A rental firm that hires out small camera drones wants a tougher 450 mm quadcopter frame kit (motor to motor across the diagonal), and I think we can sell 2,000 a year. It ships without motors, speed controllers, battery or flight controller, but it does include the board that shares out battery power and makes 5 V. Their motors are 22xx types with M3 holes on 16 and 19 mm, 11 inch propellers and up to 12 N thrust each. The pack is 14.8 V, 138 x 43 x 39 mm and 0.55 kg. The four 20 A speed controllers should sit out of harm's way. The flight controller is up to 50 x 35 x 20 mm and 40 g, and must be kept from motor vibration.

Camera and gimbal weigh 0.5 kg. Some gimbals hook onto a pair of 10 mm tubes 60 mm apart, others bolt on with M3 screws in all sorts of patterns. The gimbal mount needs at least 130 mm to the ground. Camera and battery must each slide at least 40 mm fore and aft by hand, for balance. Ready to fly it's about 2 kg. The bare frame should stay under 600 g, and within 410 x 410 mm and 250 mm tall so our cases still close with motors on.

Hirers aren't gentle. Expect landings at three times its weight, flat or nose first, wet grass, and people picking it up by one arm. The firm's crew should be able to swap an arm or a leg in 20 minutes with hand tools, and stock few kinds of spares. Aim for €70 a kit to make, with tooling spread over two years. It should have the dark carbon look customers expect, but I don't mind what it's made of.

---

**What hirers do to a frame**

Four motors give 48 N against a flying weight of about 20 N, so thrust is the mild case. The rough ones are:

- A landing at three times the weight: 59 N, or 29 N on each side.
- The same landing nose first, on the front ends of the skids.
- Lifting by one arm: 20 N at a motor.

On a 450 mm diagonal, neighbouring motors stand 318 mm apart. Propellers of 279 mm leave 39 mm between their tips.

**Cheap sheet, used deep**

The frame needs 25 flat pieces and six tubes. Carbon-epoxy would be several times stiffer, but at €70 a kit it would take too much of the money. I choose phenolic laminate in carbon grey and black. It is light, with roughly 100 MPa in bending and a modulus near 7.5 GPa. The low modulus means that stiffness must come from depth, and this shapes the arms.

**Arms that shelter the speed controllers**

A round arm of 16 x 14 mm tube has a second moment of 1,330 mm⁴. Over the 166 mm from the outer root tab to the motor it would sag 12 × 166³ / (3 × 7,500 × 1,330) = 1.8 mm at full thrust, and the speed controller would hang outside. Two 1.5 mm sides on edge, 40 mm deep at the root and 21 mm at the tip, act like about 7,000 mm⁴ over that length and sag about 0.35 mm. They also enclose a channel 21 mm wide, open below, where the controllers are tied through slots.

A slotted web near the top makes the two sides work together against sideways knocks. Lifting by one arm gives about 8 MPa at the weakest section, 86 mm from the centre (20 × 139 / 348 mm³).

Folding arms would only add joints to wear, since the fixed frame already fits the case.

**A root that pulls itself tight**

Each side has two tabs in the upper plate and two in the lower. Lifting by one arm makes a couple of 20 × 166 / 40 = 83 N between the plates, or about 42 N per side. An 8 x 1.5 mm tab takes that at 3.5 MPa in shear.

Twelve aluminium posts draw the plates together. They are 39.9 mm long beside sides 40 mm deep, so the plates spring down onto the arms and take up the looseness. The red standoffs in the arms do the same with 20.9 mm in a 21 mm gap. With ±0.05 mm on pillar and side, this nip runs from 0 to 0.2 mm. At 0 only the screws' own squeeze holds the arm; at 0.2 the upper plate is bent hardest beside the outer tab slots. That stress, and how it creeps away, must be worked out before release.

**One leg a side**

Two legs a side would double the sockets, tees and leg tubes. One 16 x 14 mm leg a side, splayed 20°, carries a 10 x 6 mm skid 245 mm long, and the front stays open for the camera. In a flat landing the leg sees 29 × 46 / 166 = 8 MPa at the socket's mouth.

Nose first, the skid sees 29 × 104 / 85 = 35 MPa beside the tee, and 59 × 104 / 85 = 72 MPa if one end takes it all. With an 8 mm bore that end would see 106 MPa and probably break.

The lower plate is loaded more than the leg. If it alone carries the moment from the skids to the rails, a landing on one side puts 59 × 80 / 78 = 61 MPa into the 117 mm of 2 mm sheet on its centreline, its tail left out. Openings beside the power board would leave 57 mm and bring 124 MPa, so the plate stays closed there.

**Camera and battery on one pair of rails**

The gimbals fix the rails: 10 mm tube at 60 mm centres. I use the skid's tube again, at the same length. Two trays hang from the rails in rubber grommets, which act as slide, brake and damper. The gimbal plate is slotted for M3 screws, and hook-on gimbals can use the rails directly.

Sliding a tray takes some 70 N by estimate. With rubber at all four frame hangers the rails could creep along with it, so the rear pair are slit clamps, each estimated to hold 300 N.

With the frame hangers spaced evenly about the centre, both trays fully back would still leave the balance point (0.5 × 94 − 0.55 × 35) / 2 = 14 mm ahead, and the front motors would work harder. So rails and hangers sit 36 mm further back, with the clamps on a tail of the lower plate. That gives (0.5 × 58 − 0.55 × 71) / 2 = −5 mm, so the trays reach balance short of their rear stops.

Friction alone would let a nose-first crash throw the gimbal tray off the open rail ends. An M3 screw with a lock nut crosses each rail's front end and stops it, at a cost of 7 mm of the camera's travel. Both come out to change the gimbal.

**Floating the flight controller**

The controller sits on a plate hung between four rubber rings, each folded round the middle post of an arm. At an estimated 1.6 N/mm, a deck of about 47 g floats at √(1,600 / 0.047) / 2π = 29 Hz, well below the motors' speed in flight. Rubber bumpers stop it after 1.5 mm on the way down. If it rises as far, 23.5 mm still stay free above the plate.

**Sharing out 72 amps**

Four controllers at 18 A draw 72 A. The 50 mm board needs heavy copper and stands on 2 mm spacers over a polycarbonate film. Battery leads leave through the notch in the nose; controller leads go into the open arm roots. The main path has no fuse.

**Processes for 2,000 kits**

- **Plates:** routed. A laser would burn the resin, and punching would need a die for each of eight outlines. Inside corners are rounded for the cutter, and tab roots have round reliefs so the plates seat flat.
- **Tubes:** roll-wrapped stock, sawn to length; the rails are drilled across at the front.
- **Standoffs and posts:** turned from 5 mm 6061 bar, tapped and anodised.
- **Hangers, rail clamps, sockets and tees:** moulded in PA6-GF30. Shapes with slits, bores and feet would take long milling, and each kit uses 16 of them.
- **Grommets and skid caps:** moulded in EPDM, which stands weather.
- **Power board and its film:** the board is etched and fitted with its parts; the film is cut with a steel-rule die.
- **Bought:** screws, nuts, washers, spacers, foam sleeves, rings, bumpers, battery straps and plugs.

**Building and mending**

1. Close each arm round its web and standoffs, then cap its tip with two motor plates.
2. Fit hangers, clamps, sockets, posts and board to the lower plate.
3. Hang the controller deck, drop in the arms and screw down the upper plate.
4. Clamp in the legs, then fit the battery tray with its straps, the rails, the gimbal tray and the stop screws.

To swap an arm, take out twelve screws, lift off the upper plate, unplug the speed controller, raise the arm 3 mm and slide it out. A leg comes out after loosening two pinch screws. All four arms are alike, and so are both legs.

**Against the brief**

The release waits for the 5 V supply, the board's copper, the upper plate's stress, a stronger tee, a costing, slots that match the firm's gimbals, and the tests below.

- **450 mm, motor pattern, 11 inch propellers:** met; the motor plates' slots take holes from 16 to 19 mm.
- **12 N thrust and lifting by one arm:** met in the arms, at 8 MPa of roughly 100; not shown for the upper plate with its nip. The laminate arms are softer than carbon ones, so their vibration is to be tested.
- **Battery:** met; two 20 mm hook-and-loop straps, glued across the top of a 121 mm plate, close under the pack. They are 250 mm long, and plate and pack measure 2 × (43 + 41) = 168 mm round.
- **Speed controllers sheltered:** met, for controllers that fit the 21 mm channel.
- **Sharing out battery power:** not shown; the copper isn't drawn yet, and its thickness and heating at 72 A must be worked out.
- **5 V supply:** missed; the board is drawn with holes for an outlet, but without a converter. A step-down converter must be added, and its cooling worked out.
- **Flight controller:** size and mass met; isolation to be tested.
- **Both gimbal types:** met for hook-on, missed in part for bolt-on; such a gimbal fits only if its holes fall on the plate's slots. The slots must be matched to the firm's gimbals.
- **130 mm to the ground:** met, 147 mm below the gimbal tray's screw heads.
- **40 mm of slide:** met in length, 44 mm for the camera and 68 mm for the battery, and balance lies within reach. The camera gets its full travel only with the battery moved back. The 70 N push is to be tried by hand; a wider grommet bore would ease it.
- **Under 600 g:** to be weighed; 575 g as drawn and about 12 g of plugs leave 13 g for the converter and the board's copper.
- **Size:** met for the bare frame, about 366 x 366 x 224 mm. If the 250 mm must include the motors, they have 29 mm above their plates; the firm must confirm their height.
- **Hard landings:** to be tested, flat and nose first. By the sums above, 59 N on one side or on a single skid end stays below the laminate's 100 MPa. But the tee is reckoned to hold the skid on its leg against 4 N m, and a single end brings 59 × 0.122 = 7 N m, so there the skid may tip. Two ends bring 3.6 N m each, which is close too. The tee needs a deeper seat on the leg.
- **Wet grass:** to be tested, as cut laminate edges and nylon take up some water. Blackened steel would rust, so most screws and nuts and all washers are stainless; the pinch nuts and the hangers' screws are only zinc plated.
- **20 minute swap:** to be tested; soldered controller leads would slow an arm change, so four pairs of polarised plugs for 20 A come in the box.
- **Few spares:** met; one kind of arm and one kind of leg fit every place.
- **Carbon look:** met in colour only; the laminate shows no carbon weave. Is that enough for your customers?
- **2,000 a year:** the processes suit it.
- **€70:** not costed; quotes are needed, with the moulds spread over 4,000 kits. Phenolic laminate, routing without dies, shared tube and repeated pieces serve it.

design.py (build123d, millimetres) builds the pieces and their assembly, and ends with product, the parts list, where each made piece names the folder of its shop programs. Its other words: bodies: what moves as one, the first standing still; joins: how the copies of a body hold; joints: a tree, each at 0 in the pose drawn; after: joints that move first; holds_by: the pair that keeps a setting, or hand, or load; stops: copies that meet at the end of a range; springs: their two ends; order: each copy with the way it comes from, and how far; show: about six seconds of the product at work; in_place: wound, tied or threaded where it sits; carries: the load of its use; yearly: how many are made in a year; spec: the ratings, loads, sizes and flows of such a product; tools: tool points with their payload; tolerances: datums, sizes and fits that matter, by piece. Part 1 of 2:

FILE: design.py
"""450 mm quadcopter frame kit: four box arms of tabbed plates, landing gear, and two trays on payload rails."""
from math import acos, atan2, cos, degrees, hypot, radians, sin, tan

from build123d import *


# ---- Frame
WHEELBASE = 450
MOTOR_AT = WHEELBASE / 2
ARM_ANGLES = (45, 135, 225, 315)
HEIGHT = 221
BAY = 40
SHEET = 1.5
THICK_SHEET = 2
BAY_TOP = HEIGHT - SHEET
BAY_FLOOR = BAY_TOP - BAY
BELLY = BAY_FLOOR - THICK_SHEET
M3, M3_PITCH, M3_HOLE = 3, 0.5, 3.2
M2_5, M2_5_HOLE = 2.5, 2.7
CORNER_R = 1  # usual inside corner of a routed plate
LEAD_IN = 0.4  # on tabs and at the mouths of bores
TAB_SLOT_W = 1.6
TAB_PLAY = 0.1
RELIEF_R = 0.9  # at the roots of tabs, so that the plates seat flat

# ---- Arm: lengths from the frame's centre, depths from the top edge of its sides
ARM_INSIDE = 21
SIDE_AT = (ARM_INSIDE + SHEET) / 2
ARM_FROM, ARM_TO = 37, 245
TIP_DEPTH = ARM_INSIDE  # one standoff serves across the arm and at its tip
TAPER_FROM, TAPER_TO = 69, 204
TAPER = degrees(atan2(BAY - TIP_DEPTH, TAPER_TO - TAPER_FROM))
TIP_HOLLOW, TIP_LAND = 2.5, 1.5
FORK_TO, FORK_TOP, FORK_BOTTOM, FORK_R = 52, 7.5, 32, 3
ROOT_TABS, ROOT_TAB = (44, 59), 8
TIP_TABS, TIP_TAB = (-9.5, 9.5), 10  # from the motor's axis
TIP_TAB_H = SHEET - 0.2  # stays under the motor's foot in a thin sheet too
TRUSS = ((63, 72), (77.5, 99.5), (104.5, 131))
TRUSS_TOP, TRUSS_CHORD = 21.5, 6
TIP_WINDOW_AT, TIP_WINDOW, TIP_WINDOW_R = (226, -13), (23, 7), 2
TIE_SLOT_W, TIE_PITCH = 2, 25
LOW_SLOTS, LOW_SLOT_L, LOW_SLOT_FROM, LOW_SLOT_EDGE = 5, 14, 20, 2.7  # along the sloping edge
HIGH_SLOTS, HIGH_SLOT_L, HIGH_SLOT_AT = 3, 7.5, (111, -7)
CROSS_STANDOFFS = ((74.5, -35.3), (151.5, -6.5), (202.5, -8))
WEB_FROM, WEB_TO, WEB_DROP, WEB_TAB = 68.5, 202.5, 2, 13
WEB_TABS = (WEB_FROM + WEB_TAB / 2, (WEB_FROM + WEB_TO) / 2, WEB_TO - WEB_TAB / 2)
WEB_NOTCH_AT = 193.5
CHEVRONS, CHEVRON_FROM, CHEVRON_PITCH, CHEVRON_L = 9, 70, 14, 5.5
CHEVRON_IN, CHEVRON_OUT, CHEVRON_R = 1.2, 7, 0.9

# ---- Motor plate: the 16 x 19 M3 pattern of 22xx outrunners
MOTOR_PLATE, MOTOR_PLATE_R = (42, 29), 3
MOTOR_PATTERN, MOTOR_BORE = (16, 19), 9
END_HOLLOW, END_HOLLOW_R = 2, 11
TIP_STANDOFFS = (34, 15.4)
VENT = ((6, 0), (15, -5), (15, 5))

# ---- Standoffs and posts
POST_D, POST_CHAMFER, POST_MOUTH, TAP_DRILL = 5, 0.2, 3.2, 2.5
STANDOFF_THREAD, POST_THREAD, POST_DRILLED = 6, 8, 10.5
STANDOFF_WAIST, STANDOFF_LAND = 4.2, 2.5
NIP, NIP_TOLERANCE = 0.1, 0.05
STANDOFF_L, POST_L = ARM_INSIDE - NIP, BAY - NIP
POST_Z = BAY_FLOOR + NIP / 2
POST_AT, POST_SIDE, RING_POST_AT = 64.5, 16.2, 61.5

# ---- Centre plates
CORNER_AT = 69  # the edge that crosses each arm
DECK_WAIST, DECK_HOLLOW_R, DECK_CORNER_R = 51, 60, 4
DECK_WINDOW_FROM, DECK_WINDOW_TO, DECK_WINDOW_R = 15.5, 37.3, 4.5
DECK_HOLE_D, DECK_HOLE_AT = 2.5, (7, 44)
NOSE_AT, NOSE_HALF, NOSE_NOTCH_AT, NOSE_R = 72.5, 40, 58, 3
WING_AT, WING_R = 69, 25
SMALL_DIAMOND, SMALL_DIAMOND_AT = 10, (11, 55)
DIAMOND_R = 1.5

# ---- Damping plate and its rings
DAMPER, DAMPER_R, DAMPER_Z = (48, 72), 2, 193
DAMPER_NOTCH, DAMPER_EAR_W = (23, 31), 5
DAMPER_HOLE_D, DAMPER_HOLE_AT = 7.5, 15
DAMPER_END_WINDOW = ((3.5, 32.5), (3.5, 27.5), (10.5, 22), (20, 25), (20, 32.5))
DAMPER_SIDE_WINDOW, DAMPER_SIDE_WINDOW_AT = (8, 39), 16
HOOK_FROM, HOOK, HOOK_R = 45.5, (6, 13), 0.7  # the anchor at the end of each ear
SEAT_AT, SEAT_D, SEAT_CHAMFER = 47, 2.4, 0.4
SEAT_SIDE = (DAMPER_EAR_W + SEAT_D) / 2
CORD, RING_BORE = 1.5, 18
RING_Z = DAMPER_Z + SHEET / 2
RING_GROOVE_D, RING_GROOVE_W = POST_D - CORD, SHEET + 2 * CORD
BUMPER_D, BUMPER_TIP_D, BUMPER_H, BUMPER_AT = 6, 5, 2, (21, 22)  # over the board's bolts
FLOAT = 1.5

# ---- Power board
BOARD, BOARD_T, BOARD_R = 50, 1.6, 2.5
BOARD_PATTERN = 42  # leaves an edge round the holes
STACK_PATTERN = 45  # the lower plate's slots also take the 45 mm square M3 pattern of flight electronics
# Power leads are soldered flat on top of their pads. The plated holes anchor the pads, and are too small for the wire
BATTERY_PAD_AT, BATTERY_PAD, BATTERY_PAD_HOLE = (11.5, -20.5), (7, 7), 2.2
OUTLET_PAD_AT, OUTLET_PAD, OUTLET_PAD_HOLE = (4, BATTERY_PAD_AT[1]), (3.4, 3.4), 1.2
ESC_PADS, ESC_PAD, ESC_PAD_HOLE = ((21, 4.5), (21, 12.5)), (6, 4.5), 1.3  # plus and minus
INSULATOR, INSULATOR_T = BOARD + 2, 0.5
SPACER_D, SPACER_H = 6, 2
BOARD_Z = BAY_FLOOR + INSULATOR_T + SPACER_H

# ---- Rails and hangers: 10 mm tubes at 60 mm, the standard of hook-on gimbals
TUBE_D, TUBE_BORE, TUBE_L = 10, 6, 245  # the skids' tube
RAIL_SPAN, RAIL_NOSE = 60, -132
RAIL_BACK = 36  # midway between the frame's front and rear hangers; lets the trays reach balance
STOP_AT, STOP_D, STOP_SCREW_L = 4, 5.5, 16  # across each rail's front end; head and nut stand out past the hangers' bore
HANGER_R, HANGER_W, HANGER_T, HANGER_H = 9.5, 20, 7, 13
HANGER_SCREWS = 14
HANGER_BORE = 15
HANGER_PILOT, HANGER_PILOT_DEPTH, HANGER_HOLE = 1.8, 6.8, 2.4
HANGER_CORE, HANGER_CORE_DEPTH = (7, 3), 3.5
DRAFT = 0.6
BODY_HANGER_AT = 66.5
GROMMET_D, GROMMET_LIP, GROMMET_R = 17.5, 2, 1.5
GROMMET_L = HANGER_T + 2 * GROMMET_LIP
GRIP, SOFT_LEAD_IN = 0.8, 0.8  # soft bores are this much under their tubes, and grip by their own stretch
GROMMET_WAIST = 14.6  # swells to 15.1 when the rail goes in, so that the hanger squeezes it
CLAMP_R, CLAMP_FOOT, CLAMP_CORE_DEPTH = 7, 8.5, 6  # the rear hangers are clamps
CLAMP_SCREW_AT, CLAMP_EAR_TO, CLAMP_LIP = (9, 3.5), 12, 1.5
CLAMP_SEAT = RAIL_NOSE + TUBE_L - RAIL_BACK - BODY_HANGER_AT
RAIL_Z = BELLY - HANGER_H
TRAY_Z = RAIL_Z - HANGER_H - THICK_SHEET

# ---- Trays
TRAY_W, LUG_L, LUG_R = 81, 17, 3
GIMBAL_D, GIMBAL_HANGERS = 68, 34
GIMBAL_AT = -102  # just behind the rails' stops
GIMBAL_SLOT_W, GIMBAL_MID_SLOT = 3.2, (57, 3.5)
GIMBAL_CROSS_SLOT_AT, GIMBAL_CROSS_SLOT_L = 12.5, 16
GIMBAL_SLANT, GIMBAL_SLANTED = 60, ((10.5, 16.5, 22.5), (8, 24, 10.5), (14.5, 9, 11))  # x, y, length
BATTERY_AT, BATTERY_PLATE = 24, (43, 121)
BATTERY_HANGERS = 45
BATTERY_EAR, BATTERY_END_NOTCH = (49, 6), (32, 2)
BATTERY_WINDOW, BATTERY_SLOT, BATTERY_SLOT_AT = (23, 27), (14, 3), 17.5
STRAP_L, STRAP_W, STRAP_T, STRAP_AT, STRAP_PLAY = 250, 20, 1, 43.8, 0.2  # thin enough to pass under the rail clamps' nuts
FLUSH_HEAD_D, FLUSH_SUNK = 4.4, 0.2  # the screws' heads lie under the face that the pack bears on
COUNTERSINK_D = FLUSH_HEAD_D + 2 * FLUSH_SUNK

# ---- Landing gear
SKID_SPAN, SPLAY = 221, 20
LEG_D, LEG_BORE, LEG_L = 16, 14, 150
SLEEVE_D, SLEEVE_L, SLEEVE_R = 18, 92, 1
SLEEVE_GROOVES, SLEEVE_PITCH, SLEEVE_GROOVE_W, SLEEVE_GROOVE_DEPTH = 5, 15.5, 2, 1
SLEEVE_GROOVES_AT = [SLEEVE_L / 2 + (k - (SLEEVE_GROOVES - 1) / 2) * SLEEVE_PITCH for k in range(SLEEVE_GROOVES)]
SKID_Z = SLEEVE_D / 2
CAP_D, CAP_L, CAP_END, CAP_DOME, CAP_R = 12.5, 12.5, 2, 1.5, 0.8
CLAMP_PLAY, SLIT = 0.1, 1.4  # the slits stay open when the screws are tight
EAR_T, EAR_R = 4, 3.5
EAR_BLEND, EAR_BACK = 2, 0.5  # pinch ears blend into their shells, and stand back from the mouth
PINCH_GRIP = SLIT + 2 * EAR_T
TEE_D, TEE_H, TEE_SEAT, TEE_CROSS_D, TEE_CROSS_L = 19.6, 25, 7.5, 13, 40
TEE_CONE = ((6, -1.5), (TEE_D / 2, 8))
TEE_CORE = ((4.5, 2), (LEG_BORE / 2, TEE_SEAT))
TEE_SCREW_AT, TEE_BLEND = (12.5, 20), 3
TEE_EAR_FROM = 9  # the ears run out down the shell
SKID_BORE, TEE_BORE = TUBE_D - 0.05, LEG_D + CLAMP_PLAY  # both tubes are gripped alike
LEG_REACH = (BELLY - SKID_Z) / cos(radians(SPLAY))  # from the skid's axis to the lower plate
SOCKET_AT = SKID_SPAN / 2 - LEG_REACH * sin(radians(SPLAY))
SOCKET_D, SOCKET_L, SOCKET_BLEND = 21, 45, 0.8
SOCKET_SEAT = LEG_REACH - TEE_SEAT - LEG_L
SOCKET_SCREW_AT, SOCKET_EAR_FROM = (13.4, 41), 24
FLANGE, FLANGE_T, FLANGE_R, FLANGE_SHIFT = (31, 40), 3, 4, 3
FLANGE_BOLTS, FLANGE_RIDGE, NUT_SEAT = (18, 31), 3.5, 8.5

# ---- Fasteners
BODY_SCREW_L, ARM_SCREW_L, BOARD_BOLT_L, SOCKET_BOLT_L, PINCH_SCREW_L = 8, 6, 12, 10, 14
WASHER_D, WASHER_T = 7, 0.5  # spreads the nuts' load on the sockets' nylon
HANGER_SCREW_D, HANGER_SCREW_L, HANGER_SCREW_PITCH = 2.2, 8, 1
PINCH_NUT_H, PINCH_NUT_THREAD, M2_5_PITCH = 3.5, 2, 0.45  # the screw stands two pitches out of the nylon ring

STANDING = (Align.CENTER, Align.CENTER, Align.MIN)
HANGING = (Align.CENTER, Align.CENTER, Align.MAX)
SIDES = (-1, 1)


def quartered(x, y):
    """A point and its mirror images about both axes."""
    return [(i * x, j * y) for i in SIDES for j in SIDES]


def on_arms(points):
    """Points given along and across an arm, as places on all four arms."""
    return [Rot(0, 0, angle) * Pos(u, v) for angle in ARM_ANGLES for u, v in points]


def rounded(points, radius):
    """A polygon with round corners."""
    with BuildSketch() as shape:
        with BuildLine():
            Polyline(*points, close=True)
        make_face()
        fillet(shape.vertices(), radius)
    return shape.sketch


def corners(sketch, test):
    """The corners of a sketch that pass a test of their distances from both axes."""
    return [v for v in sketch.vertices() if test(abs(v.X), abs(v.Y))]


def drafted(sketch, height):
    """A sketch drawn up from the parting plane, with draft on its sides."""
    with BuildPart() as body:
        extrude(sketch, amount=height)
        draft(body.faces().filter_by(Plane.XY, reverse=True), Plane.XY, DRAFT)
    return body.part


def tab_slot_length(tab):
    """Overall length of a round-ended slot that takes a square tab."""
    return tab + TAB_PLAY + TAB_SLOT_W - (TAB_SLOT_W**2 - SHEET**2) ** 0.5


def lower_edge(u):
    """Height of an arm's sloping edge."""
    return -BAY + (u - TAPER_FROM) * tan(radians(TAPER))


POSTS = on_arms([(POST_AT, side * POST_SIDE) for side in SIDES])
RING_POSTS = on_arms([(RING_POST_AT, 0)])
ROOT_SLOTS = on_arms([(u, side * SIDE_AT) for u in ROOT_TABS for side in SIDES])
HOOK_SEATS = on_arms([(SEAT_AT, side * SEAT_SIDE) for side in SIDES])
BOARD_HOLES = quartered(BOARD_PATTERN / 2, BOARD_PATTERN / 2)
INSULATOR_OUTLINE = [(side * x, side * INSULATOR / 2) for side in SIDES for x in (INSULATOR / 2, -INSULATOR / 2)]
FLANGE_HOLES = [(FLANGE_SHIFT + x, y) for x, y in quartered(FLANGE_BOLTS[0] / 2, FLANGE_BOLTS[1] / 2)]
SOCKET_BOLTS = [(side * (SOCKET_AT + x), y) for side in SIDES for x, y in FLANGE_HOLES]
LEG_PLANE = Plane(origin=(0, 0, 0), x_dir=(cos(radians(SPLAY)), 0, sin(radians(SPLAY))), z_dir=(sin(radians(SPLAY)), 0, -cos(radians(SPLAY))))


def hanger_holes(spacing):
    """Screw holes of four hangers, two on each rail."""
    return [(x + side * HANGER_SCREWS / 2, y) for x, y in quartered(RAIL_SPAN / 2, spacing / 2) for side in SIDES]


def make_upper_plate():
    hollow_centre = DECK_WAIST + DECK_HOLLOW_R
    with BuildSketch() as window:
        Rectangle(DECK_WAIST, DECK_WAIST, rotation=-45, align=Align.MIN)
        with Locations((hollow_centre - DECK_WINDOW_FROM, 0)):
            Circle(hollow_centre - DECK_WINDOW_TO, mode=Mode.SUBTRACT)
        fillet(corners(window, lambda x, y: y > 1), DECK_WINDOW_R)
        fillet(corners(window, lambda x, y: x < 1), CORNER_R)
    with BuildPart() as plate:
        with BuildSketch() as outline:
            Rectangle(2 * CORNER_AT, 2 * CORNER_AT, rotation=45)
            with PolarLocations(hollow_centre, 4):
                Circle(DECK_HOLLOW_R, mode=Mode.SUBTRACT)
            fillet(outline.vertices(), DECK_CORNER_R)
            with PolarLocations(DECK_WINDOW_FROM, 4):
                add(window.sketch, mode=Mode.SUBTRACT)
            with Locations(*ROOT_SLOTS):
                SlotOverall(tab_slot_length(ROOT_TAB), TAB_SLOT_W, mode=Mode.SUBTRACT)
        extrude(amount=SHEET)
        with Locations(*POSTS, *RING_POSTS):
            Hole(M3_HOLE / 2)
        with Locations(*quartered(*DECK_HOLE_AT), *quartered(*DECK_HOLE_AT[::-1])):
            Hole(DECK_HOLE_D / 2)
    return plate.part


def make_lower_plate():
    """Its tail carries the rail clamps"""
    diagonal = CORNER_AT / cos(radians(45))
    with BuildPart() as plate:
        with BuildSketch() as outline:
            with BuildLine():
                Polyline((0, -NOSE_NOTCH_AT), (NOSE_AT - NOSE_NOTCH_AT, -NOSE_AT), (NOSE_HALF, -NOSE_AT), (NOSE_HALF, NOSE_HALF - diagonal),
                         (WING_AT, WING_AT - diagonal), (WING_AT, diagonal - WING_AT), (NOSE_HALF, diagonal - NOSE_HALF), (NOSE_HALF, NOSE_AT + RAIL_BACK),
                         (NOSE_AT - NOSE_NOTCH_AT, NOSE_AT + RAIL_BACK), (0, NOSE_NOTCH_AT + RAIL_BACK), close=True)
            make_face()
            mirror(about=Plane.YZ)
            fillet(corners(outline, lambda x, y: x > WING_AT - 1 and y > 1), WING_R)
            fillet(corners(outline, lambda x, y: 1 < x < NOSE_HALF + 1), NOSE_R)
            fillet(corners(outline, lambda x, y: x < 1), DIAMOND_R)
            with Locations(*quartered(*SMALL_DIAMOND_AT)):
                RectangleRounded(SMALL_DIAMOND, SMALL_DIAMOND, DIAMOND_R, rotation=45, mode=Mode.SUBTRACT)
            with Locations(*ROOT_SLOTS):
                SlotOverall(tab_slot_length(ROOT_TAB), TAB_SLOT_W, mode=Mode.SUBTRACT)
            near, far = (hypot(side, side) / 2 for side in (BOARD_PATTERN, STACK_PATTERN))
            with PolarLocations((near + far) / 2, 4, start_angle=45):
                SlotCenterToCenter(far - near, M3_HOLE, mode=Mode.SUBTRACT)
        extrude(amount=THICK_SHEET)
        with Locations(*POSTS, *RING_POSTS, *SOCKET_BOLTS):
            Hole(M3_HOLE / 2)
        with Locations((0, RAIL_BACK)), Locations(*hanger_holes(2 * BODY_HANGER_AT)):
            Hole(HANGER_HOLE / 2)
    return plate.part


def make_arm_side():
    tabs = ([(u, y, ROOT_TAB, SHEET) for u in ROOT_TABS for y in (0, -BAY)]
            + [(MOTOR_AT + u, y, TIP_TAB, TIP_TAB_H) for u in TIP_TABS for y in (0, -TIP_DEPTH)])
    with BuildPart() as side:
        with BuildSketch():
            with BuildLine():
                Polyline((ARM_TO, -TIP_LAND), (ARM_TO, 0), (ARM_FROM, 0), (ARM_FROM, -BAY), (TAPER_FROM, -BAY), (TAPER_TO, -TIP_DEPTH),
                         (ARM_TO, -TIP_DEPTH), (ARM_TO, TIP_LAND - TIP_DEPTH))
                ThreePointArc((ARM_TO, TIP_LAND - TIP_DEPTH), (ARM_TO - TIP_HOLLOW, -TIP_DEPTH / 2), (ARM_TO, -TIP_LAND))
            make_face()
            # The fork clears the damping plate
            with Locations((ARM_FROM, -(FORK_TOP + FORK_BOTTOM) / 2)):
                RectangleRounded(2 * (FORK_TO - ARM_FROM), FORK_BOTTOM - FORK_TOP, FORK_R, mode=Mode.SUBTRACT)
            for u, y, length, height in tabs:
                with Locations((u, y)):
                    RectangleRounded(length, 2 * height, LEAD_IN)
                    with GridLocations(length + 2 * RELIEF_R, 0, 2, 1):
                        Circle(RELIEF_R, mode=Mode.SUBTRACT)
            for a, b in TRUSS:
                add(rounded([(a, -TRUSS_TOP), (a, lower_edge(a) + TRUSS_CHORD), (b, lower_edge(b) + TRUSS_CHORD), (b, -TRUSS_TOP)], CORNER_R), mode=Mode.SUBTRACT)
            with Locations(TIP_WINDOW_AT):
                RectangleRounded(*TIP_WINDOW, TIP_WINDOW_R, mode=Mode.SUBTRACT)
            # Slots for the web's tabs, then for cable ties
            with Locations(*[(u, -WEB_DROP - SHEET / 2) for u in WEB_TABS]):
                SlotOverall(tab_slot_length(WEB_TAB), TAB_SLOT_W, mode=Mode.SUBTRACT)
            with Locations(HIGH_SLOT_AT), GridLocations(TIE_PITCH, 0, HIGH_SLOTS, 1):
                SlotOverall(HIGH_SLOT_L, TIE_SLOT_W, mode=Mode.SUBTRACT)
            with Locations(Pos(TAPER_FROM, -BAY) * Rot(0, 0, TAPER) * Pos(LOW_SLOT_FROM, LOW_SLOT_EDGE)), GridLocations(TIE_PITCH, 0, LOW_SLOTS, 1, align=Align.MIN):
                SlotOverall(LOW_SLOT_L, TIE_SLOT_W, mode=Mode.SUBTRACT)
        extrude(amount=SHEET)
        with Locations(*CROSS_STANDOFFS):
            Hole(M3_HOLE / 2)
    return side.part


def make_arm_web():
    half, slant = ARM_INSIDE / 2, CHEVRON_OUT - CHEVRON_IN
    tab_roots = [u + side * (WEB_TAB / 2 + RELIEF_R) for u in WEB_TABS for side in SIDES][1:-1]
    with BuildPart() as web:
        with BuildSketch():
            with Locations((WEB_FROM, 0)):
                Rectangle(WEB_TO - WEB_FROM, ARM_INSIDE, align=(Align.MIN, Align.CENTER))
            with Locations(*[(u, 0) for u in WEB_TABS]):
                RectangleRounded(WEB_TAB, ARM_INSIDE + 2 * SHEET, LEAD_IN)
            with Locations(*[(u, side * half) for u in tab_roots for side in SIDES]):
                Circle(RELIEF_R, mode=Mode.SUBTRACT)
            add(rounded([(WEB_NOTCH_AT, 0), (WEB_NOTCH_AT + ARM_INSIDE, -ARM_INSIDE), (WEB_NOTCH_AT + ARM_INSIDE, ARM_INSIDE)], CORNER_R), mode=Mode.SUBTRACT)
            for side in SIDES:
                opening = rounded([(0, side * CHEVRON_IN), (CHEVRON_L, side * CHEVRON_IN), (CHEVRON_L + slant, side * CHEVRON_OUT), (slant, side * CHEVRON_OUT)], CHEVRON_R)
                with Locations((CHEVRON_FROM, 0)), GridLocations(CHEVRON_PITCH, 0, CHEVRONS, 1, align=Align.MIN):
                    add(opening, mode=Mode.SUBTRACT)
        extrude(amount=SHEET)
    return web.part


def make_motor_plate():
    length, width = MOTOR_PLATE
    with BuildPart() as plate:
        with BuildSketch() as outline:
            Rectangle(length, width)
            with PolarLocations(length / 2 - END_HOLLOW + END_HOLLOW_R, 2):
                Circle(END_HOLLOW_R, mode=Mode.SUBTRACT)
            fillet(outline.vertices(), MOTOR_PLATE_R)
            Circle(MOTOR_BORE / 2, mode=Mode.SUBTRACT)
            with PolarLocations(sum(MOTOR_PATTERN) / 4, 4, start_angle=45):
                SlotCenterToCenter((MOTOR_PATTERN[1] - MOTOR_PATTERN[0]) / 2, M3_HOLE, mode=Mode.SUBTRACT)
            vent = rounded(VENT, CORNER_R)
            with PolarLocations(0, 2):
                add(vent, mode=Mode.SUBTRACT)
            with Locations(*[(u, side * SIDE_AT) for u in TIP_TABS for side in SIDES]):
                SlotOverall(tab_slot_length(TIP_TAB), TAB_SLOT_W, mode=Mode.SUBTRACT)
        extrude(amount=SHEET)
        with GridLocations(*TIP_STANDOFFS, 2, 2):
            Hole(M3_HOLE / 2)
    return plate.part


def make_damping_plate():
    """Each ear ends in an anchor, whose two open seats take the loops of a rubber ring"""
    (notch_x, notch_y), half = DAMPER_NOTCH, DAMPER[0] / 2
    with BuildSketch() as ear:
        with Locations((HOOK_FROM, 0)):
            Rectangle(*HOOK, align=(Align.MIN, Align.CENTER))
        with Locations(*[(SEAT_AT - HOOK[0] / 2, side * SEAT_SIDE) for side in SIDES]):
            SlotCenterToCenter(HOOK[0], SEAT_D, mode=Mode.SUBTRACT)
        Rectangle(SEAT_AT, DAMPER_EAR_W, align=(Align.MIN, Align.CENTER))
        fillet(corners(ear, lambda x, y: abs(x - HOOK_FROM) < 0.01 and y > SEAT_SIDE), HOOK_R)
        fillet(corners(ear, lambda x, y: x > HOOK_FROM + HOOK[0] - 0.01), DAMPER_R)
    with BuildPart() as plate:
        with BuildSketch() as outline:
            with BuildLine():
                Polyline((0, 0), (half, 0), (half, half), (notch_y, notch_y), DAMPER_NOTCH, (notch_x, DAMPER[1] / 2), (0, DAMPER[1] / 2), close=True)
            make_face()
            mirror(about=Plane.YZ)
            mirror(about=Plane.XZ)
            with PolarLocations(0, 4, start_angle=45):
                add(ear.sketch)
            fillet(corners(outline, lambda x, y: x > 1 and y > 1 and hypot(x, y) < HOOK_FROM - 1), DAMPER_R)
            for i, j in quartered(1, 1):
                add(rounded([(i * x, j * y) for x, y in DAMPER_END_WINDOW], CORNER_R), mode=Mode.SUBTRACT)
            with GridLocations(2 * DAMPER_SIDE_WINDOW_AT, 0, 2, 1):
                RectangleRounded(*DAMPER_SIDE_WINDOW, CORNER_R, mode=Mode.SUBTRACT)
        extrude(amount=SHEET)
        with GridLocations(0, 2 * DAMPER_HOLE_AT, 1, 2):
            Hole(DAMPER_HOLE_D / 2)
        # Both edges of each seat are broken, so that they don't cut the rubber
        with Locations(*HOOK_SEATS), Locations(Pos(0, 0, SHEET), Rot(180, 0, 0)):
            Cone(SEAT_D / 2 - SEAT_CHAMFER, SEAT_D / 2 + SEAT_CHAMFER, 2 * SEAT_CHAMFER, align=HANGING, mode=Mode.SUBTRACT)
    return plate.part


def make_gimbal_plate():
    with BuildPart() as plate:
        with BuildSketch() as outline:
            Circle(GIMBAL_D / 2)
            with GridLocations(0, GIMBAL_HANGERS, 1, 2):
                RectangleRounded(TRAY_W, LUG_L, LUG_R)
            fillet(corners(outline, lambda x, y: y > 1 and abs(hypot(x, y) - GIMBAL_D / 2) < 0.01), DIAMOND_R)
            SlotOverall(*GIMBAL_MID_SLOT, rotation=90, mode=Mode.SUBTRACT)
            with GridLocations(2 * GIMBAL_CROSS_SLOT_AT, 0, 2, 1):
                SlotOverall(GIMBAL_CROSS_SLOT_L, GIMBAL_SLOT_W, mode=Mode.SUBTRACT)
            for x, y, length in GIMBAL_SLANTED:
                with Locations(*[Pos(i * x, j * y) * Rot(0, 0, i * j * GIMBAL_SLANT) for i, j in quartered(1, 1)]):
                    SlotOverall(length, GIMBAL_SLOT_W, mode=Mode.SUBTRACT)
        extrude(amount=THICK_SHEET)
        with Locations(*hanger_holes(GIMBAL_HANGERS)):
            Hole(HANGER_HOLE / 2)
    return plate.part


def make_battery_plate():
    """The pack hangs against the countersunk face in two 20 mm straps, each between the lugs and the ears."""
    width, length = BATTERY_PLATE
    with BuildPart() as plate:
        with BuildSketch() as outline:
            Rectangle(width, length)
            with GridLocations(0, length - BATTERY_EAR[1], 1, 2):
                Rectangle(*BATTERY_EAR)
            with GridLocations(0, length - BATTERY_END_NOTCH[1], 1, 2):
                Rectangle(*BATTERY_END_NOTCH, mode=Mode.SUBTRACT)
            fillet(outline.vertices(), RELIEF_R)
            with GridLocations(0, BATTERY_HANGERS, 1, 2):
                RectangleRounded(TRAY_W, LUG_L, LUG_R)
            fillet(corners(outline, lambda x, y: abs(x - width / 2) < 0.01 and y < BATTERY_HANGERS), LUG_R)
            RectangleRounded(*BATTERY_WINDOW, LUG_R, mode=Mode.SUBTRACT)
            with GridLocations(0, 2 * BATTERY_SLOT_AT, 1, 2):
                SlotOverall(*BATTERY_SLOT, mode=Mode.SUBTRACT)
        extrude(amount=THICK_SHEET)
        with Locations(Plane.XY.offset(THICK_SHEET)), Locations(*hanger_holes(BATTERY_HANGERS)):
            CounterSinkHole(HANGER_HOLE / 2, COUNTERSINK_D / 2, counter_sink_angle=90)
    return plate.part


def make_standoff():
    """Waisted between two lands, with an M3 thread in each end."""
    with BuildPart() as standoff:
        Cylinder(POST_D / 2, STANDOFF_L, align=STANDING)
        chamfer(standoff.edges().filter_by(GeomType.CIRCLE), POST_CHAMFER)
        with BuildSketch(Plane.XZ):
            with BuildLine():
                waist = ThreePointArc((POST_D / 2, STANDOFF_LAND), (STANDOFF_WAIST / 2, STANDOFF_L / 2), (POST_D / 2, STANDOFF_L - STANDOFF_LAND))
                Polyline(waist @ 1, (POST_D, STANDOFF_L / 2), waist @ 0)
            make_face()
        revolve(axis=Axis.Z, mode=Mode.SUBTRACT)
        Hole(TAP_DRILL / 2)
        with Locations(Pos(0, 0, STANDOFF_L), Rot(180, 0, 0)):
            CounterSinkHole(M3 / 2, POST_MOUTH / 2, STANDOFF_THREAD, 90)
    return standoff.part


def make_post():
    with BuildPart() as post:
        Cylinder(POST_D / 2, POST_L, align=STANDING)
        chamfer(post.edges().filter_by(GeomType.CIRCLE), POST_CHAMFER)
        with Locations(Pos(0, 0, POST_L), Rot(180, 0, 0)):
            Hole(TAP_DRILL / 2, POST_DRILLED)
            CounterSinkHole(M3 / 2, POST_MOUTH / 2, POST_THREAD, 90)
    return post.part


def make_ring_post():
    """The middle post of each arm; its groove keeps the rubber ring at its height"""
    with BuildPart() as post:
        add(make_post())
        with BuildSketch(Plane.XZ):
            with Locations((RING_GROOVE_D / 2, RING_Z - POST_Z)):
                Rectangle(POST_D, RING_GROOVE_W, align=(Align.MIN, Align.CENTER))
        revolve(axis=Axis.Z, mode=Mode.SUBTRACT)
    return post.part


def make_rubber_ring():
    """As fitted: folded round the post at the origin, with its two loops hooked on an ear of the damping plate"""
    bight, turn = (RING_GROOVE_D + CORD) / 2, (SHEET + CORD) / 2
    rim = Vector(SEAT_AT + SEAT_D / 2 + SEAT_CHAMFER - RING_POST_AT, SEAT_SIDE)
    leaves = atan2(rim.Y, rim.X) - acos(bight / rim.length)
    post = Vector(cos(leaves), sin(leaves)) * bight
    loop, up = rim + (rim - post).normalized() * turn, Vector(0, 0, turn)
    with BuildPart() as ring:
        with BuildLine() as path:
            for level in (up, -up):
                ThreePointArc(post + level, Vector(bight, 0) + level, Vector(post.X, -post.Y) + level)
            strand = [Line(post + up, rim + up), ThreePointArc(rim + up, loop, rim - up), Line(rim - up, post - up)]
            mirror(strand, about=Plane.XZ)
        with BuildSketch(Plane(origin=path.wire() @ 0, z_dir=path.wire() % 0)):
            Circle(CORD / 2)
        sweep(path=path.wire())
    return ring.part


def make_bumper():
    with BuildPart() as bumper:
        Cone(BUMPER_TIP_D / 2, BUMPER_D / 2, BUMPER_H, align=HANGING)
    return bumper.part


def make_insulator():
    with BuildPart() as film:
        with BuildSketch():
            add(rounded(INSULATOR_OUTLINE, BOARD_R))
        extrude(amount=INSULATOR_T)
        with Locations(*BOARD_HOLES):
            Hole(M3_HOLE / 2)
    return film.part


def make_power_board():
    with BuildPart() as board:
        with BuildSketch():
            RectangleRounded(BOARD, BOARD, BOARD_R)
        extrude(amount=BOARD_T)
        with Locations(*BOARD_HOLES):
            Hole(M3_HOLE / 2)
        for (x, y), d in ((BATTERY_PAD_AT, BATTERY_PAD_HOLE), (OUTLET_PAD_AT, OUTLET_PAD_HOLE)):
            with Locations((-x, y), (x, y)):
                Hole(d / 2)
        with Locations(*[spot for pad in ESC_PADS for spot in quartered(*pad)]):
            Hole(ESC_PAD_HOLE / 2)
    return board.part


def make_hanger():
    """The rail runs along z, the foot looks toward -y."""
    foot = Plane.XZ.offset(HANGER_H)
    toe = Vector(HANGER_W / 2, -HANGER_H)
    tangent = atan2(toe.Y, toe.X) + acos(HANGER_R / toe.length)
    flank = Vector(cos(tangent), sin(tangent)) * HANGER_R
    below = toe + (toe - flank) / HANGER_H
    with BuildPart() as hanger:
        with BuildSketch():
            with BuildLine():
                Polyline(flank, below, (-below.X, below.Y), (-flank.X, flank.Y))
                ThreePointArc(flank, (0, HANGER_R), (-flank.X, flank.Y))
            make_face()
            Circle(HANGER_BORE / 2, mode=Mode.SUBTRACT)
        extrude(amount=HANGER_T / 2, both=True, taper=DRAFT)
        split(bisect_by=foot, keep=Keep.BOTTOM)
        with Locations(Pos(0, 0, HANGER_T / 2), Rot(180, 0, 0) * Pos(0, 0, HANGER_T / 2)):
            Cone(HANGER_BORE / 2 - LEAD_IN / 2, HANGER_BORE / 2 + LEAD_IN, 1.5 * LEAD_IN, align=HANGING, mode=Mode.SUBTRACT)
        with BuildSketch(foot):
            RectangleRounded(*HANGER_CORE, CORNER_R)
        extrude(amount=-HANGER_CORE_DEPTH, taper=2 * DRAFT, mode=Mode.SUBTRACT)
        with Locations(foot), GridLocations(HANGER_SCREWS, 0, 2, 1):
            Hole(HANGER_PILOT / 2, HANGER_PILOT_DEPTH)
    return hanger.part


def clamp_moulding():
    """It has a hanger's foot, and lies as a hanger does. The rail comes from -z and stops on the lip. The ears run the collar's whole length."""
    foot, bore = Plane.XZ.offset(HANGER_H), (TUBE_D + CLAMP_PLAY) / 2
    with BuildSketch() as collar:
        Circle(CLAMP_R)
        Rectangle(PINCH_GRIP, CLAMP_EAR_TO, align=(Align.CENTER, Align.MIN))
        fillet(corners(collar, lambda x, y: 1 < y < CLAMP_R), EAR_BLEND)
        fillet(corners(collar, lambda x, y: abs(y - CLAMP_EAR_TO) < 0.01), LEAD_IN * 2)
    with BuildSketch() as outline:
        add(collar.sketch)
        with Locations((0, CLAMP_FOOT - HANGER_H)):
            Rectangle(HANGER_W, CLAMP_FOOT + 1, align=(Align.CENTER, Align.MAX))
        fillet(corners(outline, lambda x, y: abs(y - HANGER_H + CLAMP_FOOT) < 0.01 and x < CLAMP_R), EAR_BLEND)
        fillet(corners(outline, lambda x, y: x > HANGER_W / 2 - 0.01 and y < HANGER_H), LEAD_IN * 2)
    with BuildPart() as clamp:
        add(drafted(outline.sketch, HANGER_T / 2))
        mirror(about=Plane.XY)
        add(drafted(collar.sketch, CLAMP_SEAT + CLAMP_LIP))
        split(bisect_by=foot, keep=Keep.BOTTOM)
        Hole(TUBE_BORE / 2)
        with Locations(Rot(180, 0, 0) * Pos(0, 0, HANGER_T / 2)):
            CounterSinkHole(bore, bore + LEAD_IN, CLAMP_SEAT + HANGER_T / 2, 90)
        with BuildSketch():
            Rectangle(SLIT, CLAMP_EAR_TO + 1, align=(Align.CENTER, Align.MIN))
        extrude(amount=CLAMP_SEAT + CLAMP_LIP, both=True, taper=-DRAFT, mode=Mode.SUBTRACT)
        with BuildSketch(foot):
            RectangleRounded(*HANGER_CORE, CORNER_R)
        extrude(amount=-CLAMP_CORE_DEPTH, taper=2 * DRAFT, mode=Mode.SUBTRACT)
        with Locations(foot), GridLocations(HANGER_SCREWS, 0, 2, 1):
            Hole(HANGER_PILOT / 2, HANGER_PILOT_DEPTH)
    return clamp.part


def make_rail_clamp():
    """Each holds its rail lengthwise with 300 N; a tray slides on both rails with some 70 N"""
    with BuildPart() as clamp:
        add(clamp_moulding())
        with Locations(Plane.YZ), Locations(CLAMP_SCREW_AT):
            Cylinder(M2_5_HOLE / 2, PINCH_GRIP, mode=Mode.SUBTRACT)
    return clamp.part


def make_grommet():
    with BuildPart() as grommet:
        Cylinder(GROMMET_WAIST / 2, HANGER_T)
        with Locations(Pos(0, 0, HANGER_T / 2), Rot(180, 0, 0) * Pos(0, 0, HANGER_T / 2)):
            Cylinder(GROMMET_D / 2, GROMMET_LIP, align=STANDING)
        fillet(grommet.edges().filter_by(lambda e: abs(e.center().Z) > GROMMET_L / 2 - 0.1), GROMMET_R)
        with Locations(Pos(0, 0, GROMMET_L / 2), Rot(180, 0, 0) * Pos(0, 0, GROMMET_L / 2)):
            CounterSinkHole((TUBE_D - GRIP) / 2, (TUBE_D - GRIP) / 2 + SOFT_LEAD_IN, GROMMET_L / 2, 90)
    return grommet.part


def tube(outside, bore, length):
    with BuildPart() as piece:
        Cylinder(outside / 2, length, align=STANDING)
        Hole(bore / 2)
    return piece.part


def make_rail():
    """Its front end is drilled across for the stop screw"""
    with BuildPart() as rail:
        add(tube(TUBE_D, TUBE_BORE, TUBE_L))
        with Locations(Plane.YZ), Locations((0, STOP_AT)):
            Cylinder(M3_HOLE / 2, 2 * TUBE_D, mode=Mode.SUBTRACT)
    return rail.part


def make_skid_tube():
    return tube(TUBE_D, TUBE_BORE, TUBE_L)


def make_leg_tube():
    return tube(LEG_D, LEG_BORE, LEG_L)


def pinch_ears(screw_at, start, mouth):
    """The outline of both ears of a leg's clamp; the leg runs along y."""
    across, along = screw_at
    tip, top = across + EAR_R, mouth - EAR_BACK
    with BuildSketch() as ears:
        with BuildLine():
            Polyline((0, start), (LEG_D / 2, start), (tip, along - EAR_R), (tip, top), (0, top), close=True)
        make_face()
        mirror(about=Plane.YZ)
        fillet(corners(ears, lambda x, y: x > across), EAR_R - 0.5)
    return ears.sketch


def ear_roots(clamp, slit_plane, shell_d):
    """The four edges in which the ears meet the shell."""
    def is_root(edge):
        at = slit_plane.to_local_coords(edge.center())
        return abs(abs(at.Z) - PINCH_GRIP / 2) < 0.01 and abs(hypot(at.X, at.Z) - shell_d / 2) < 0.01
    return clamp.edges().filter_by(GeomType.LINE).filter_by(is_root)


def socket_moulding():
    """The flange's top is z = 0; the leg leans out toward +x."""
    across, along = SOCKET_SCREW_AT
    inner, outer, lean = FLANGE_SHIFT - FLANGE[0] / 2, FLANGE_SHIFT + FLANGE[0] / 2, FLANGE_RIDGE * tan(radians(SPLAY))
    slit_plane = Plane(origin=(0, 0, 0), x_dir=LEG_PLANE.x_dir, z_dir=LEG_PLANE.x_dir.cross(LEG_PLANE.z_dir))
    with BuildPart() as socket:
        with Locations(LEG_PLANE.offset(-SOCKET_D / 2)):
            Cylinder(SOCKET_D / 2, SOCKET_L + SOCKET_D / 2, align=STANDING)
        with BuildSketch(Plane.XZ):
            with BuildLine():
                Polyline((inner, FLANGE_RIDGE), (inner, -FLANGE_RIDGE), (outer + lean, -FLANGE_RIDGE), (outer - lean, FLANGE_RIDGE), close=True)
            make_face()
        extrude(amount=FLANGE[1] / 2, both=True, taper=DRAFT)
        fillet(socket.edges().filter_by(lambda e: abs(e.center().Y) > FLANGE[1] / 2 - 0.1 and abs(e.center().Z) < 0.1), FLANGE_R)
        split(bisect_by=Plane.XY, keep=Keep.BOTTOM)
        fillet(socket.edges().filter_by(lambda e: e.center().Z < -1 and abs(abs(e.center().Y) - SOCKET_D / 2) < 0.1), SOCKET_BLEND)
        # Level seats for the nuts in the drafted underside
        with BuildSketch(Plane.XY.offset(-FLANGE_T)):
            with Locations(*[(FLANGE_SHIFT, side * FLANGE[1] / 2) for side in SIDES]):
                Rectangle(2 * FLANGE[0], 2 * NUT_SEAT)
        extrude(amount=FLANGE_T - FLANGE_RIDGE, mode=Mode.SUBTRACT)
        # Pinch ears on both sides of the slit
        with BuildSketch(slit_plane):
            add(pinch_ears(SOCKET_SCREW_AT, SOCKET_EAR_FROM, SOCKET_L))
        extrude(amount=PINCH_GRIP / 2, both=True, taper=DRAFT)
        fillet(ear_roots(socket, slit_plane, SOCKET_D), EAR_BLEND)
        with Locations(LEG_PLANE.offset(SOCKET_L)):
            CounterSinkHole((LEG_D + CLAMP_PLAY) / 2, (LEG_D + CLAMP_PLAY) / 2 + LEAD_IN, SOCKET_L - SOCKET_SEAT, 90)
            with Locations((0, 0, SOCKET_SEAT - SOCKET_L)):
                Cone(LEG_BORE / 2 - SOCKET_L * tan(radians(DRAFT)), LEG_BORE / 2, SOCKET_L, align=HANGING, mode=Mode.SUBTRACT)
            Box(2 * SOCKET_D, SLIT, SOCKET_L - SOCKET_SEAT, align=HANGING, mode=Mode.SUBTRACT)
        with Locations(slit_plane), Locations(*[(side * across, along) for side in SIDES]):
            Cylinder(M2_5_HOLE / 2, PINCH_GRIP, mode=Mode.SUBTRACT)
    return socket.part


def make_leg_socket():
    with BuildPart() as socket:
        add(socket_moulding())
        with Locations(*FLANGE_HOLES):
            Hole(M3_HOLE / 2, FLANGE_T)
    return socket.part


def make_tee():
    """The skid runs along y, the leg along z. The two screws close the shells on each tube with some 2 kN, which holds the skid on its leg against 4 N m."""
    across, up = TEE_SCREW_AT
    with BuildPart() as tee:
        with BuildSketch(Plane.XZ):
            with BuildLine():
                Polyline((0, TEE_CONE[0][1]), *TEE_CONE, (TEE_D / 2, TEE_H), (0, TEE_H), close=True)
            make_face()
        revolve(axis=Axis.Z)
        with BuildSketch(Plane.XZ):
            Circle(TEE_CROSS_D / 2)
        extrude(amount=TEE_CROSS_L / 2, both=True)
        fillet(tee.edges().filter_by(GeomType.BSPLINE), TEE_BLEND)
        with BuildSketch(Plane.YZ):
            add(pinch_ears(TEE_SCREW_AT, TEE_EAR_FROM, TEE_H))
        extrude(amount=PINCH_GRIP / 2, both=True, taper=DRAFT)
        fillet(ear_roots(tee, Plane.YZ, TEE_D), EAR_BLEND)
        with Locations((0, 0, TEE_H)):
            CounterSinkHole(TEE_BORE / 2, TEE_BORE / 2 + LEAD_IN, TEE_H - TEE_SEAT, 90)
        with Locations((0, 0, TEE_CORE[0][1])):
            Cone(TEE_CORE[0][0], TEE_CORE[1][0], TEE_CORE[1][1] - TEE_CORE[0][1], align=STANDING, mode=Mode.SUBTRACT)
        with Locations(Plane.XZ.offset(TEE_CROSS_L / 2), Plane.ZX.offset(TEE_CROSS_L / 2)):
            CounterSinkHole(SKID_BORE / 2, SKID_BORE / 2 + LEAD_IN, TEE_CROSS_L / 2, 90)
        Box(SLIT, TEE_CROSS_L, TEE_H, align=STANDING, mode=Mode.SUBTRACT)
        with Locations(Plane.YZ), Locations(*[(side * across, up) for side in SIDES]):
            Cylinder(M2_5_HOLE / 2, PINCH_GRIP, mode=Mode.SUBTRACT)
    return tee.part


def make_foam_sleeve():
    """A skinned, grooved foam grip as sold for 10 mm tube; it is stretched onto the skid."""
    with BuildPart() as sleeve:
        Cylinder(SLEEVE_D / 2, SLEEVE_L, align=STANDING)
        fillet(sleeve.edges().filter_by(GeomType.CIRCLE), SLEEVE_R)
        Hole((TUBE_D - GRIP) / 2)
        with BuildSketch(Plane.XZ):
            with Locations(*[(SLEEVE_D / 2, z) for z in SLEEVE_GROOVES_AT]):
                Rectangle(2 * SLEEVE_GROOVE_DEPTH, SLEEVE_GROOVE_W)
        revolve(axis=Axis.Z, mode=Mode.SUBTRACT)
    return sleeve.part


def make_skid_cap():
    with BuildPart() as cap:
        with BuildSketch(Plane.XZ) as outline:
            with BuildLine():
                Polyline((CAP_D / 2, CAP_L), (CAP_D / 2, 0), (0, 0), (0, CAP_L + CAP_DOME))
                TangentArc((0, CAP_L + CAP_DOME), (CAP_D / 2, CAP_L), tangent=(1, 0))
            make_face()
            fillet(corners(outline, lambda x, y: x > 1 and y > 1), CAP_R)
        revolve(axis=Axis.Z)
        with Locations(Rot(180, 0, 0)):
            CounterSinkHole((TUBE_D - GRIP) / 2, (TUBE_D - GRIP) / 2 + SOFT_LEAD_IN, CAP_L - CAP_END, 90)
    return cap.part


def cap_screw(d, length, head_d, head_h, key):
    with BuildPart() as screw:
        Cylinder(head_d / 2, head_h, align=STANDING)
        chamfer(screw.edges().sort_by(Axis.Z)[-1], head_h / 10)
        Cylinder(d / 2, length, align=HANGING)
        with BuildSketch(Plane.XY.offset(head_h)):
            RegularPolygon(key / 2, 6, major_radius=False)
        extrude(amount=-0.55 * head_h, mode=Mode.SUBTRACT)
    return screw.part


def button_screw(length, head_d=5.7, head_h=1.65, rim=0.25, crown_d=2.6, key=2):
    """ISO 7380 M3"""
    with BuildPart() as screw:
        with BuildSketch(Plane.XZ):
            with BuildLine():
                Polyline((crown_d / 2, head_h), (0, head_h), (0, -length), (M3 / 2, -length), (M3 / 2, 0), (head_d / 2, 0), (head_d / 2, rim))
                RadiusArc((crown_d / 2, head_h), (head_d / 2, rim), M3)
            make_face()
        revolve(axis=Axis.Z)
        with BuildSketch(Plane.XY.offset(head_h)):
            RegularPolygon(key / 2, 6, major_radius=False)
        extrude(amount=-key / 2, mode=Mode.SUBTRACT)
    return screw.part


def lock_nut(d, flats, hexagon_h, height):
    """With a nylon insert."""
    with BuildPart() as nut:
        with BuildSketch():
            RegularPolygon(flats / 2, 6, major_radius=False)
        extrude(amount=hexagon_h)
        Cylinder(0.47 * flats, height, align=STANDING)
        fillet(nut.edges().sort_by(Axis.Z)[-1], flats / 12)
        Hole(d / 2)
    return nut.part


def make_body_screw():
    return cap_screw(M3, BODY_SCREW_L, head_d=5.5, head_h=3, key=2.5)


def make_pinch_screw():
    return cap_screw(M2_5, PINCH_SCREW_L, head_d=4.5, head_h=2.5, key=2)


def make_hanger_screw(head_d=4.2, head_h=1.8, recess=(2, 0.5, 1)):
    """Pan head with a cross recess; it cuts its own thread."""
    tip = 0.8 * HANGER_SCREW_D
    with BuildPart() as screw:
        Cylinder(head_d / 2, head_h, align=STANDING)
        fillet(screw.edges().sort_by(Axis.Z)[-1], head_h / 2)
        Cylinder(HANGER_SCREW_D / 2, HANGER_SCREW_L - tip, align=HANGING)
        with Locations((0, 0, -HANGER_SCREW_L)):
            Cone(HANGER_SCREW_D / 10, HANGER_SCREW_D / 2, tip, align=STANDING)
        with Locations((0, 0, head_h)), PolarLocations(0, 2, angular_range=180):
            Box(*recess, align=HANGING, mode=Mode.SUBTRACT)
    return screw.part


def make_flush_screw(recess=(2, 0.5, 0.9)):
    """Countersunk head with a cross recess; it cuts its own thread."""
    tip, shank = 0.8 * HANGER_SCREW_D, HANGER_SCREW_D / 2
    with BuildPart() as screw:
        Cone(shank, FLUSH_HEAD_D / 2, FLUSH_HEAD_D / 2 - shank, align=HANGING)
        Cylinder(shank, HANGER_SCREW_L - tip, align=HANGING)
        with Locations((0, 0, -HANGER_SCREW_L)):
            Cone(HANGER_SCREW_D / 10, shank, tip, align=STANDING)
        with PolarLocations(0, 2, angular_range=180):
            Box(*recess, align=HANGING, mode=Mode.SUBTRACT)
    return screw.part


def make_arm_screw():
    return button_screw(ARM_SCREW_L)


def make_board_bolt():
    return button_screw(BOARD_BOLT_L)


def make_socket_bolt():
    return button_screw(SOCKET_BOLT_L)


def make_stop_screw():
    return cap_screw(M3, STOP_SCREW_L, head_d=STOP_D, head_h=3, key=2.5)


def make_battery_strap():
    """Open, as it hangs over the battery plate before the pack is fitted; the plate's upper face is z = 0."""
    width = BATTERY_PLATE[0] + 2 * STRAP_PLAY
    drop = (STRAP_L - width) / 2 - STRAP_T
    with BuildPart() as strap:
        with BuildSketch(Plane.XZ) as outline:
            with Locations((0, STRAP_T)):
                Rectangle(width + 2 * STRAP_T, drop + STRAP_T, align=(Align.CENTER, Align.MAX))
            Rectangle(width, drop, align=(Align.CENTER, Align.MAX), mode=Mode.SUBTRACT)
            fillet(corners(outline, lambda x, y: x > (width + STRAP_T) / 2 and y < 2 * STRAP_T), STRAP_T / 2)
        extrude(amount=STRAP_W / 2, both=True)
    return strap.part


def make_washer():
    return tube(WASHER_D, M3_HOLE, WASHER_T)


def make_lock_nut():
    return lock_nut(M3, flats=5.5, hexagon_h=2.4, height=4)


def make_pinch_nut():
    return lock_nut(M2_5, flats=5, hexagon_h=PINCH_NUT_THREAD, height=PINCH_NUT_H)


def make_board_spacer():
    return tube(SPACER_D, M3_HOLE, SPACER_H)

# ---- Places
FLIP = Rot(180, 0, 0)
ARMS = [Rot(0, 0, angle) * Pos(0, 0, BAY_TOP) for angle in ARM_ANGLES]
TIP_POINTS = [(MOTOR_AT + u, v) for u, v in quartered(TIP_STANDOFFS[0] / 2, TIP_STANDOFFS[1] / 2)]
ARM_STANDOFFS = [Pos(u, ARM_INSIDE / 2, z) * Rot(90, 0, 0) for u, z in CROSS_STANDOFFS] + [Pos(u, v, -TIP_DEPTH) for u, v in TIP_POINTS]
STANDOFF_ENDS = (Pos(0, 0, -SHEET) * FLIP, Pos(0, 0, ARM_INSIDE + SHEET))
BODY_HANGERS, RAIL_CLAMPS = ([Pos(side * RAIL_SPAN / 2, RAIL_BACK + end * BODY_HANGER_AT, RAIL_Z) * Rot(-90, 0, 0) for side in SIDES] for end in SIDES)
RAIL_STOPS = [Pos(side * RAIL_SPAN / 2, RAIL_NOSE + STOP_AT, RAIL_Z) * Rot(0, side * 90, 0) for side in SIDES]
GIMBAL_TRAY, BATTERY_TRAY = ([Pos(x, centre + y, RAIL_Z) * Rot(90, 0, 0) for x, y in quartered(RAIL_SPAN / 2, spacing / 2)]
                             for centre, spacing in ((GIMBAL_AT, GIMBAL_HANGERS), (BATTERY_AT, BATTERY_HANGERS)))
HANGERS = GIMBAL_TRAY + BATTERY_TRAY + BODY_HANGERS
FOOT_SCREWS = [Pos(side * HANGER_SCREWS / 2, -HANGER_H - THICK_SHEET, 0) * Rot(90, 0, 0) for side in SIDES]
LEG_TURNS = (Rot(0, 0, 0), Rot(0, 0, 180))
SOCKETS = [turn * Pos(SOCKET_AT, 0, BELLY) for turn in LEG_TURNS]
TEES = [turn * Pos(SKID_SPAN / 2, 0, SKID_Z) * Rot(0, -SPLAY, 0) for turn in LEG_TURNS]
SKID_ENDS = [tee * Rot(side * 90, 0, 0) for tee in TEES for side in (1, -1)]
PINCHES = ([tee * Pos(side * SOCKET_SCREW_AT[0], 0, LEG_REACH - SOCKET_SCREW_AT[1]) * Rot(way * 90, 0, 0) for tee, way in zip(TEES, (1, -1)) for side in SIDES]
           + [tee * Pos(0, side * TEE_SCREW_AT[0], TEE_SCREW_AT[1]) * Rot(0, -90, 0) for tee in TEES for side in SIDES]
           + [clamp * Pos(0, *CLAMP_SCREW_AT) * Rot(0, side * 90, 0) for clamp, side in zip(RAIL_CLAMPS, SIDES)])

if __name__ == "__main__":
    arm_side, arm_web, motor_plate = make_arm_side(), make_arm_web(), make_motor_plate()
    standoff, post, ring_post, rubber_ring = make_standoff(), make_post(), make_ring_post(), make_rubber_ring()
    hanger, grommet, rail, board_spacer = make_hanger(), make_grommet(), make_rail(), make_board_spacer()
    leg_socket, leg_tube, tee, skid_tube = make_leg_socket(), make_leg_tube(), make_tee(), make_skid_tube()
    foam_sleeve, skid_cap, rail_clamp, bumper, flush_screw = make_foam_sleeve(), make_skid_cap(), make_rail_clamp(), make_bumper(), make_flush_screw()
    body_screw, arm_screw, hanger_screw, pinch_screw = make_body_screw(), make_arm_screw(), make_hanger_screw(), make_pinch_screw()
    board_bolt, socket_bolt, washer, nut, pinch_nut = make_board_bolt(), make_socket_bolt(), make_washer(), make_lock_nut(), make_pinch_nut()
    stop_screw, battery_strap = make_stop_screw(), make_battery_strap()
    assembly = Compound(children=[
        Pos(0, 0, BELLY) * make_lower_plate(),  # Lower plate-1
        Pos(0, 0, BAY_TOP) * make_upper_plate(),  # Upper plate-1
        *[at * Pos(0, 0, POST_Z) * post for at in POSTS],  # Post
        *[at * Pos(0, 0, POST_Z) * ring_post for at in RING_POSTS],  # Ring post
        *[at * end * body_screw for end in (Pos(0, 0, BELLY) * FLIP, Pos(0, 0, HEIGHT)) for at in POSTS + RING_POSTS],  # Body screw
        *[arm * Pos(0, side * SIDE_AT + SHEET / 2, 0) * Rot(90, 0, 0) * arm_side for arm in ARMS for side in (1, -1)],  # Arm side
        *[arm * Pos(0, 0, -WEB_DROP - SHEET) * arm_web for arm in ARMS],  # Arm web
        *[arm * Pos(MOTOR_AT, 0, z) * motor_plate for arm in ARMS for z in (-TIP_DEPTH - SHEET, 0)],  # Motor plate
        *[arm * at * Pos(0, 0, NIP / 2) * standoff for arm in ARMS for at in ARM_STANDOFFS],  # Standoff
        *[arm * at * end * arm_screw for arm in ARMS for end in STANDOFF_ENDS for at in ARM_STANDOFFS],  # Arm screw
        Pos(0, 0, DAMPER_Z) * make_damping_plate(),  # Damping plate-1
        *[at * Pos(0, 0, RING_Z) * rubber_ring for at in RING_POSTS],  # Rubber ring
        *[Pos(x, y, DAMPER_Z) * bumper for x, y in quartered(*BUMPER_AT)],  # Bumper
        Pos(0, 0, BAY_FLOOR) * make_insulator(),  # Insulator-1
        Pos(0, 0, BOARD_Z) * make_power_board(),  # Power board-1
        *[Pos(x, y, BAY_FLOOR + INSULATOR_T) * board_spacer for x, y in BOARD_HOLES],  # Board spacer
        *[Pos(x, y, BELLY) * FLIP * board_bolt for x, y in BOARD_HOLES],  # Board bolt
        *[Pos(x, y, BOARD_Z + BOARD_T) * nut for x, y in BOARD_HOLES],  # Lock nut
        *[at * hanger for at in HANGERS],  # Hanger
        *[at * grommet for at in HANGERS],  # Grommet
        *[at * rail_clamp for at in RAIL_CLAMPS],  # Rail clamp
        *[at * foot * hanger_screw for at in GIMBAL_TRAY + BODY_HANGERS + RAIL_CLAMPS for foot in FOOT_SCREWS],  # Hanger screw
        *[at * foot * Pos(0, 0, -FLUSH_SUNK) * flush_screw for at in BATTERY_TRAY for foot in FOOT_SCREWS],  # Flush screw
        *[Pos(side * RAIL_SPAN / 2, RAIL_NOSE, RAIL_Z) * Rot(-90, 0, 0) * rail for side in SIDES],  # Rail
        Pos(0, GIMBAL_AT, TRAY_Z) * make_gimbal_plate(),  # Gimbal plate-1
        Pos(0, BATTERY_AT, TRAY_Z + THICK_SHEET) * FLIP * make_battery_plate(),  # Battery plate-1
        *[at * leg_socket for at in SOCKETS],  # Leg socket
        *[at * Pos(x, y, THICK_SHEET) * socket_bolt for at in SOCKETS for x, y in FLANGE_HOLES],  # Socket bolt
        *[at * Pos(x, y, -FLANGE_T) * FLIP * washer for at in SOCKETS for x, y in FLANGE_HOLES],  # Washer
        *[at * Pos(x, y, -FLANGE_T - WASHER_T) * FLIP * nut for at in SOCKETS for x, y in FLANGE_HOLES],  # Lock nut
        *[at * Pos(0, 0, TEE_SEAT) * leg_tube for at in TEES],  # Leg tube
        *[at * tee for at in TEES],  # Tee
        *[at * Pos(0, TUBE_L / 2, 0) * Rot(90, 0, 0) * skid_tube for at in TEES],  # Skid tube
        *[at * Pos(0, 0, TEE_CROSS_L / 2) * foam_sleeve for at in SKID_ENDS],  # Foam sleeve
        *[at * Pos(0, 0, TUBE_L / 2 + CAP_END - CAP_L) * skid_cap for at in SKID_ENDS],  # Skid cap
        *[at * Pos(0, 0, PINCH_GRIP / 2) * pinch_screw for at in PINCHES],  # Pinch screw
        *[at * FLIP * Pos(0, 0, PINCH_GRIP / 2) * pinch_nut for at in PINCHES],  # Pinch nut
        *[at * Pos(0, 0, TUBE_D / 2) * stop_screw for at in RAIL_STOPS],  # Stop screw
        *[at * FLIP * Pos(0, 0, TUBE_D / 2) * nut for at in RAIL_STOPS],  # Lock nut
        *[Pos(0, BATTERY_AT + end * STRAP_AT, TRAY_Z + THICK_SHEET) * battery_strap for end in SIDES],  # Battery strap
    ])


def copies(name, first, last=None):
    return [f"{name}-{k}" for k in range(first, (last or first) + 1)]


def made(folder, material, finish, **more):
    return {"folder": folder, "material": material, "finish": finish, **more}


def tapped_ends(length, depth):
    return [{"male": False, "d": M3, "pitch": M3_PITCH, "from": [0, 0, a], "to": [0, 0, b]} for a, b in ((0, depth), (length, length - depth))]


def put(names, way=None, travel=20):
    return {"put": names, "from": list(way), "travel": travel} if way else {"put": names}


def z_of(place, sign=1):
    return tuple(Plane(place).z_dir * sign)


UP, DOWN, FORE, AFT = (0, 0, 1), (0, 0, -1), (0, -1, 0), (0, 1, 0)
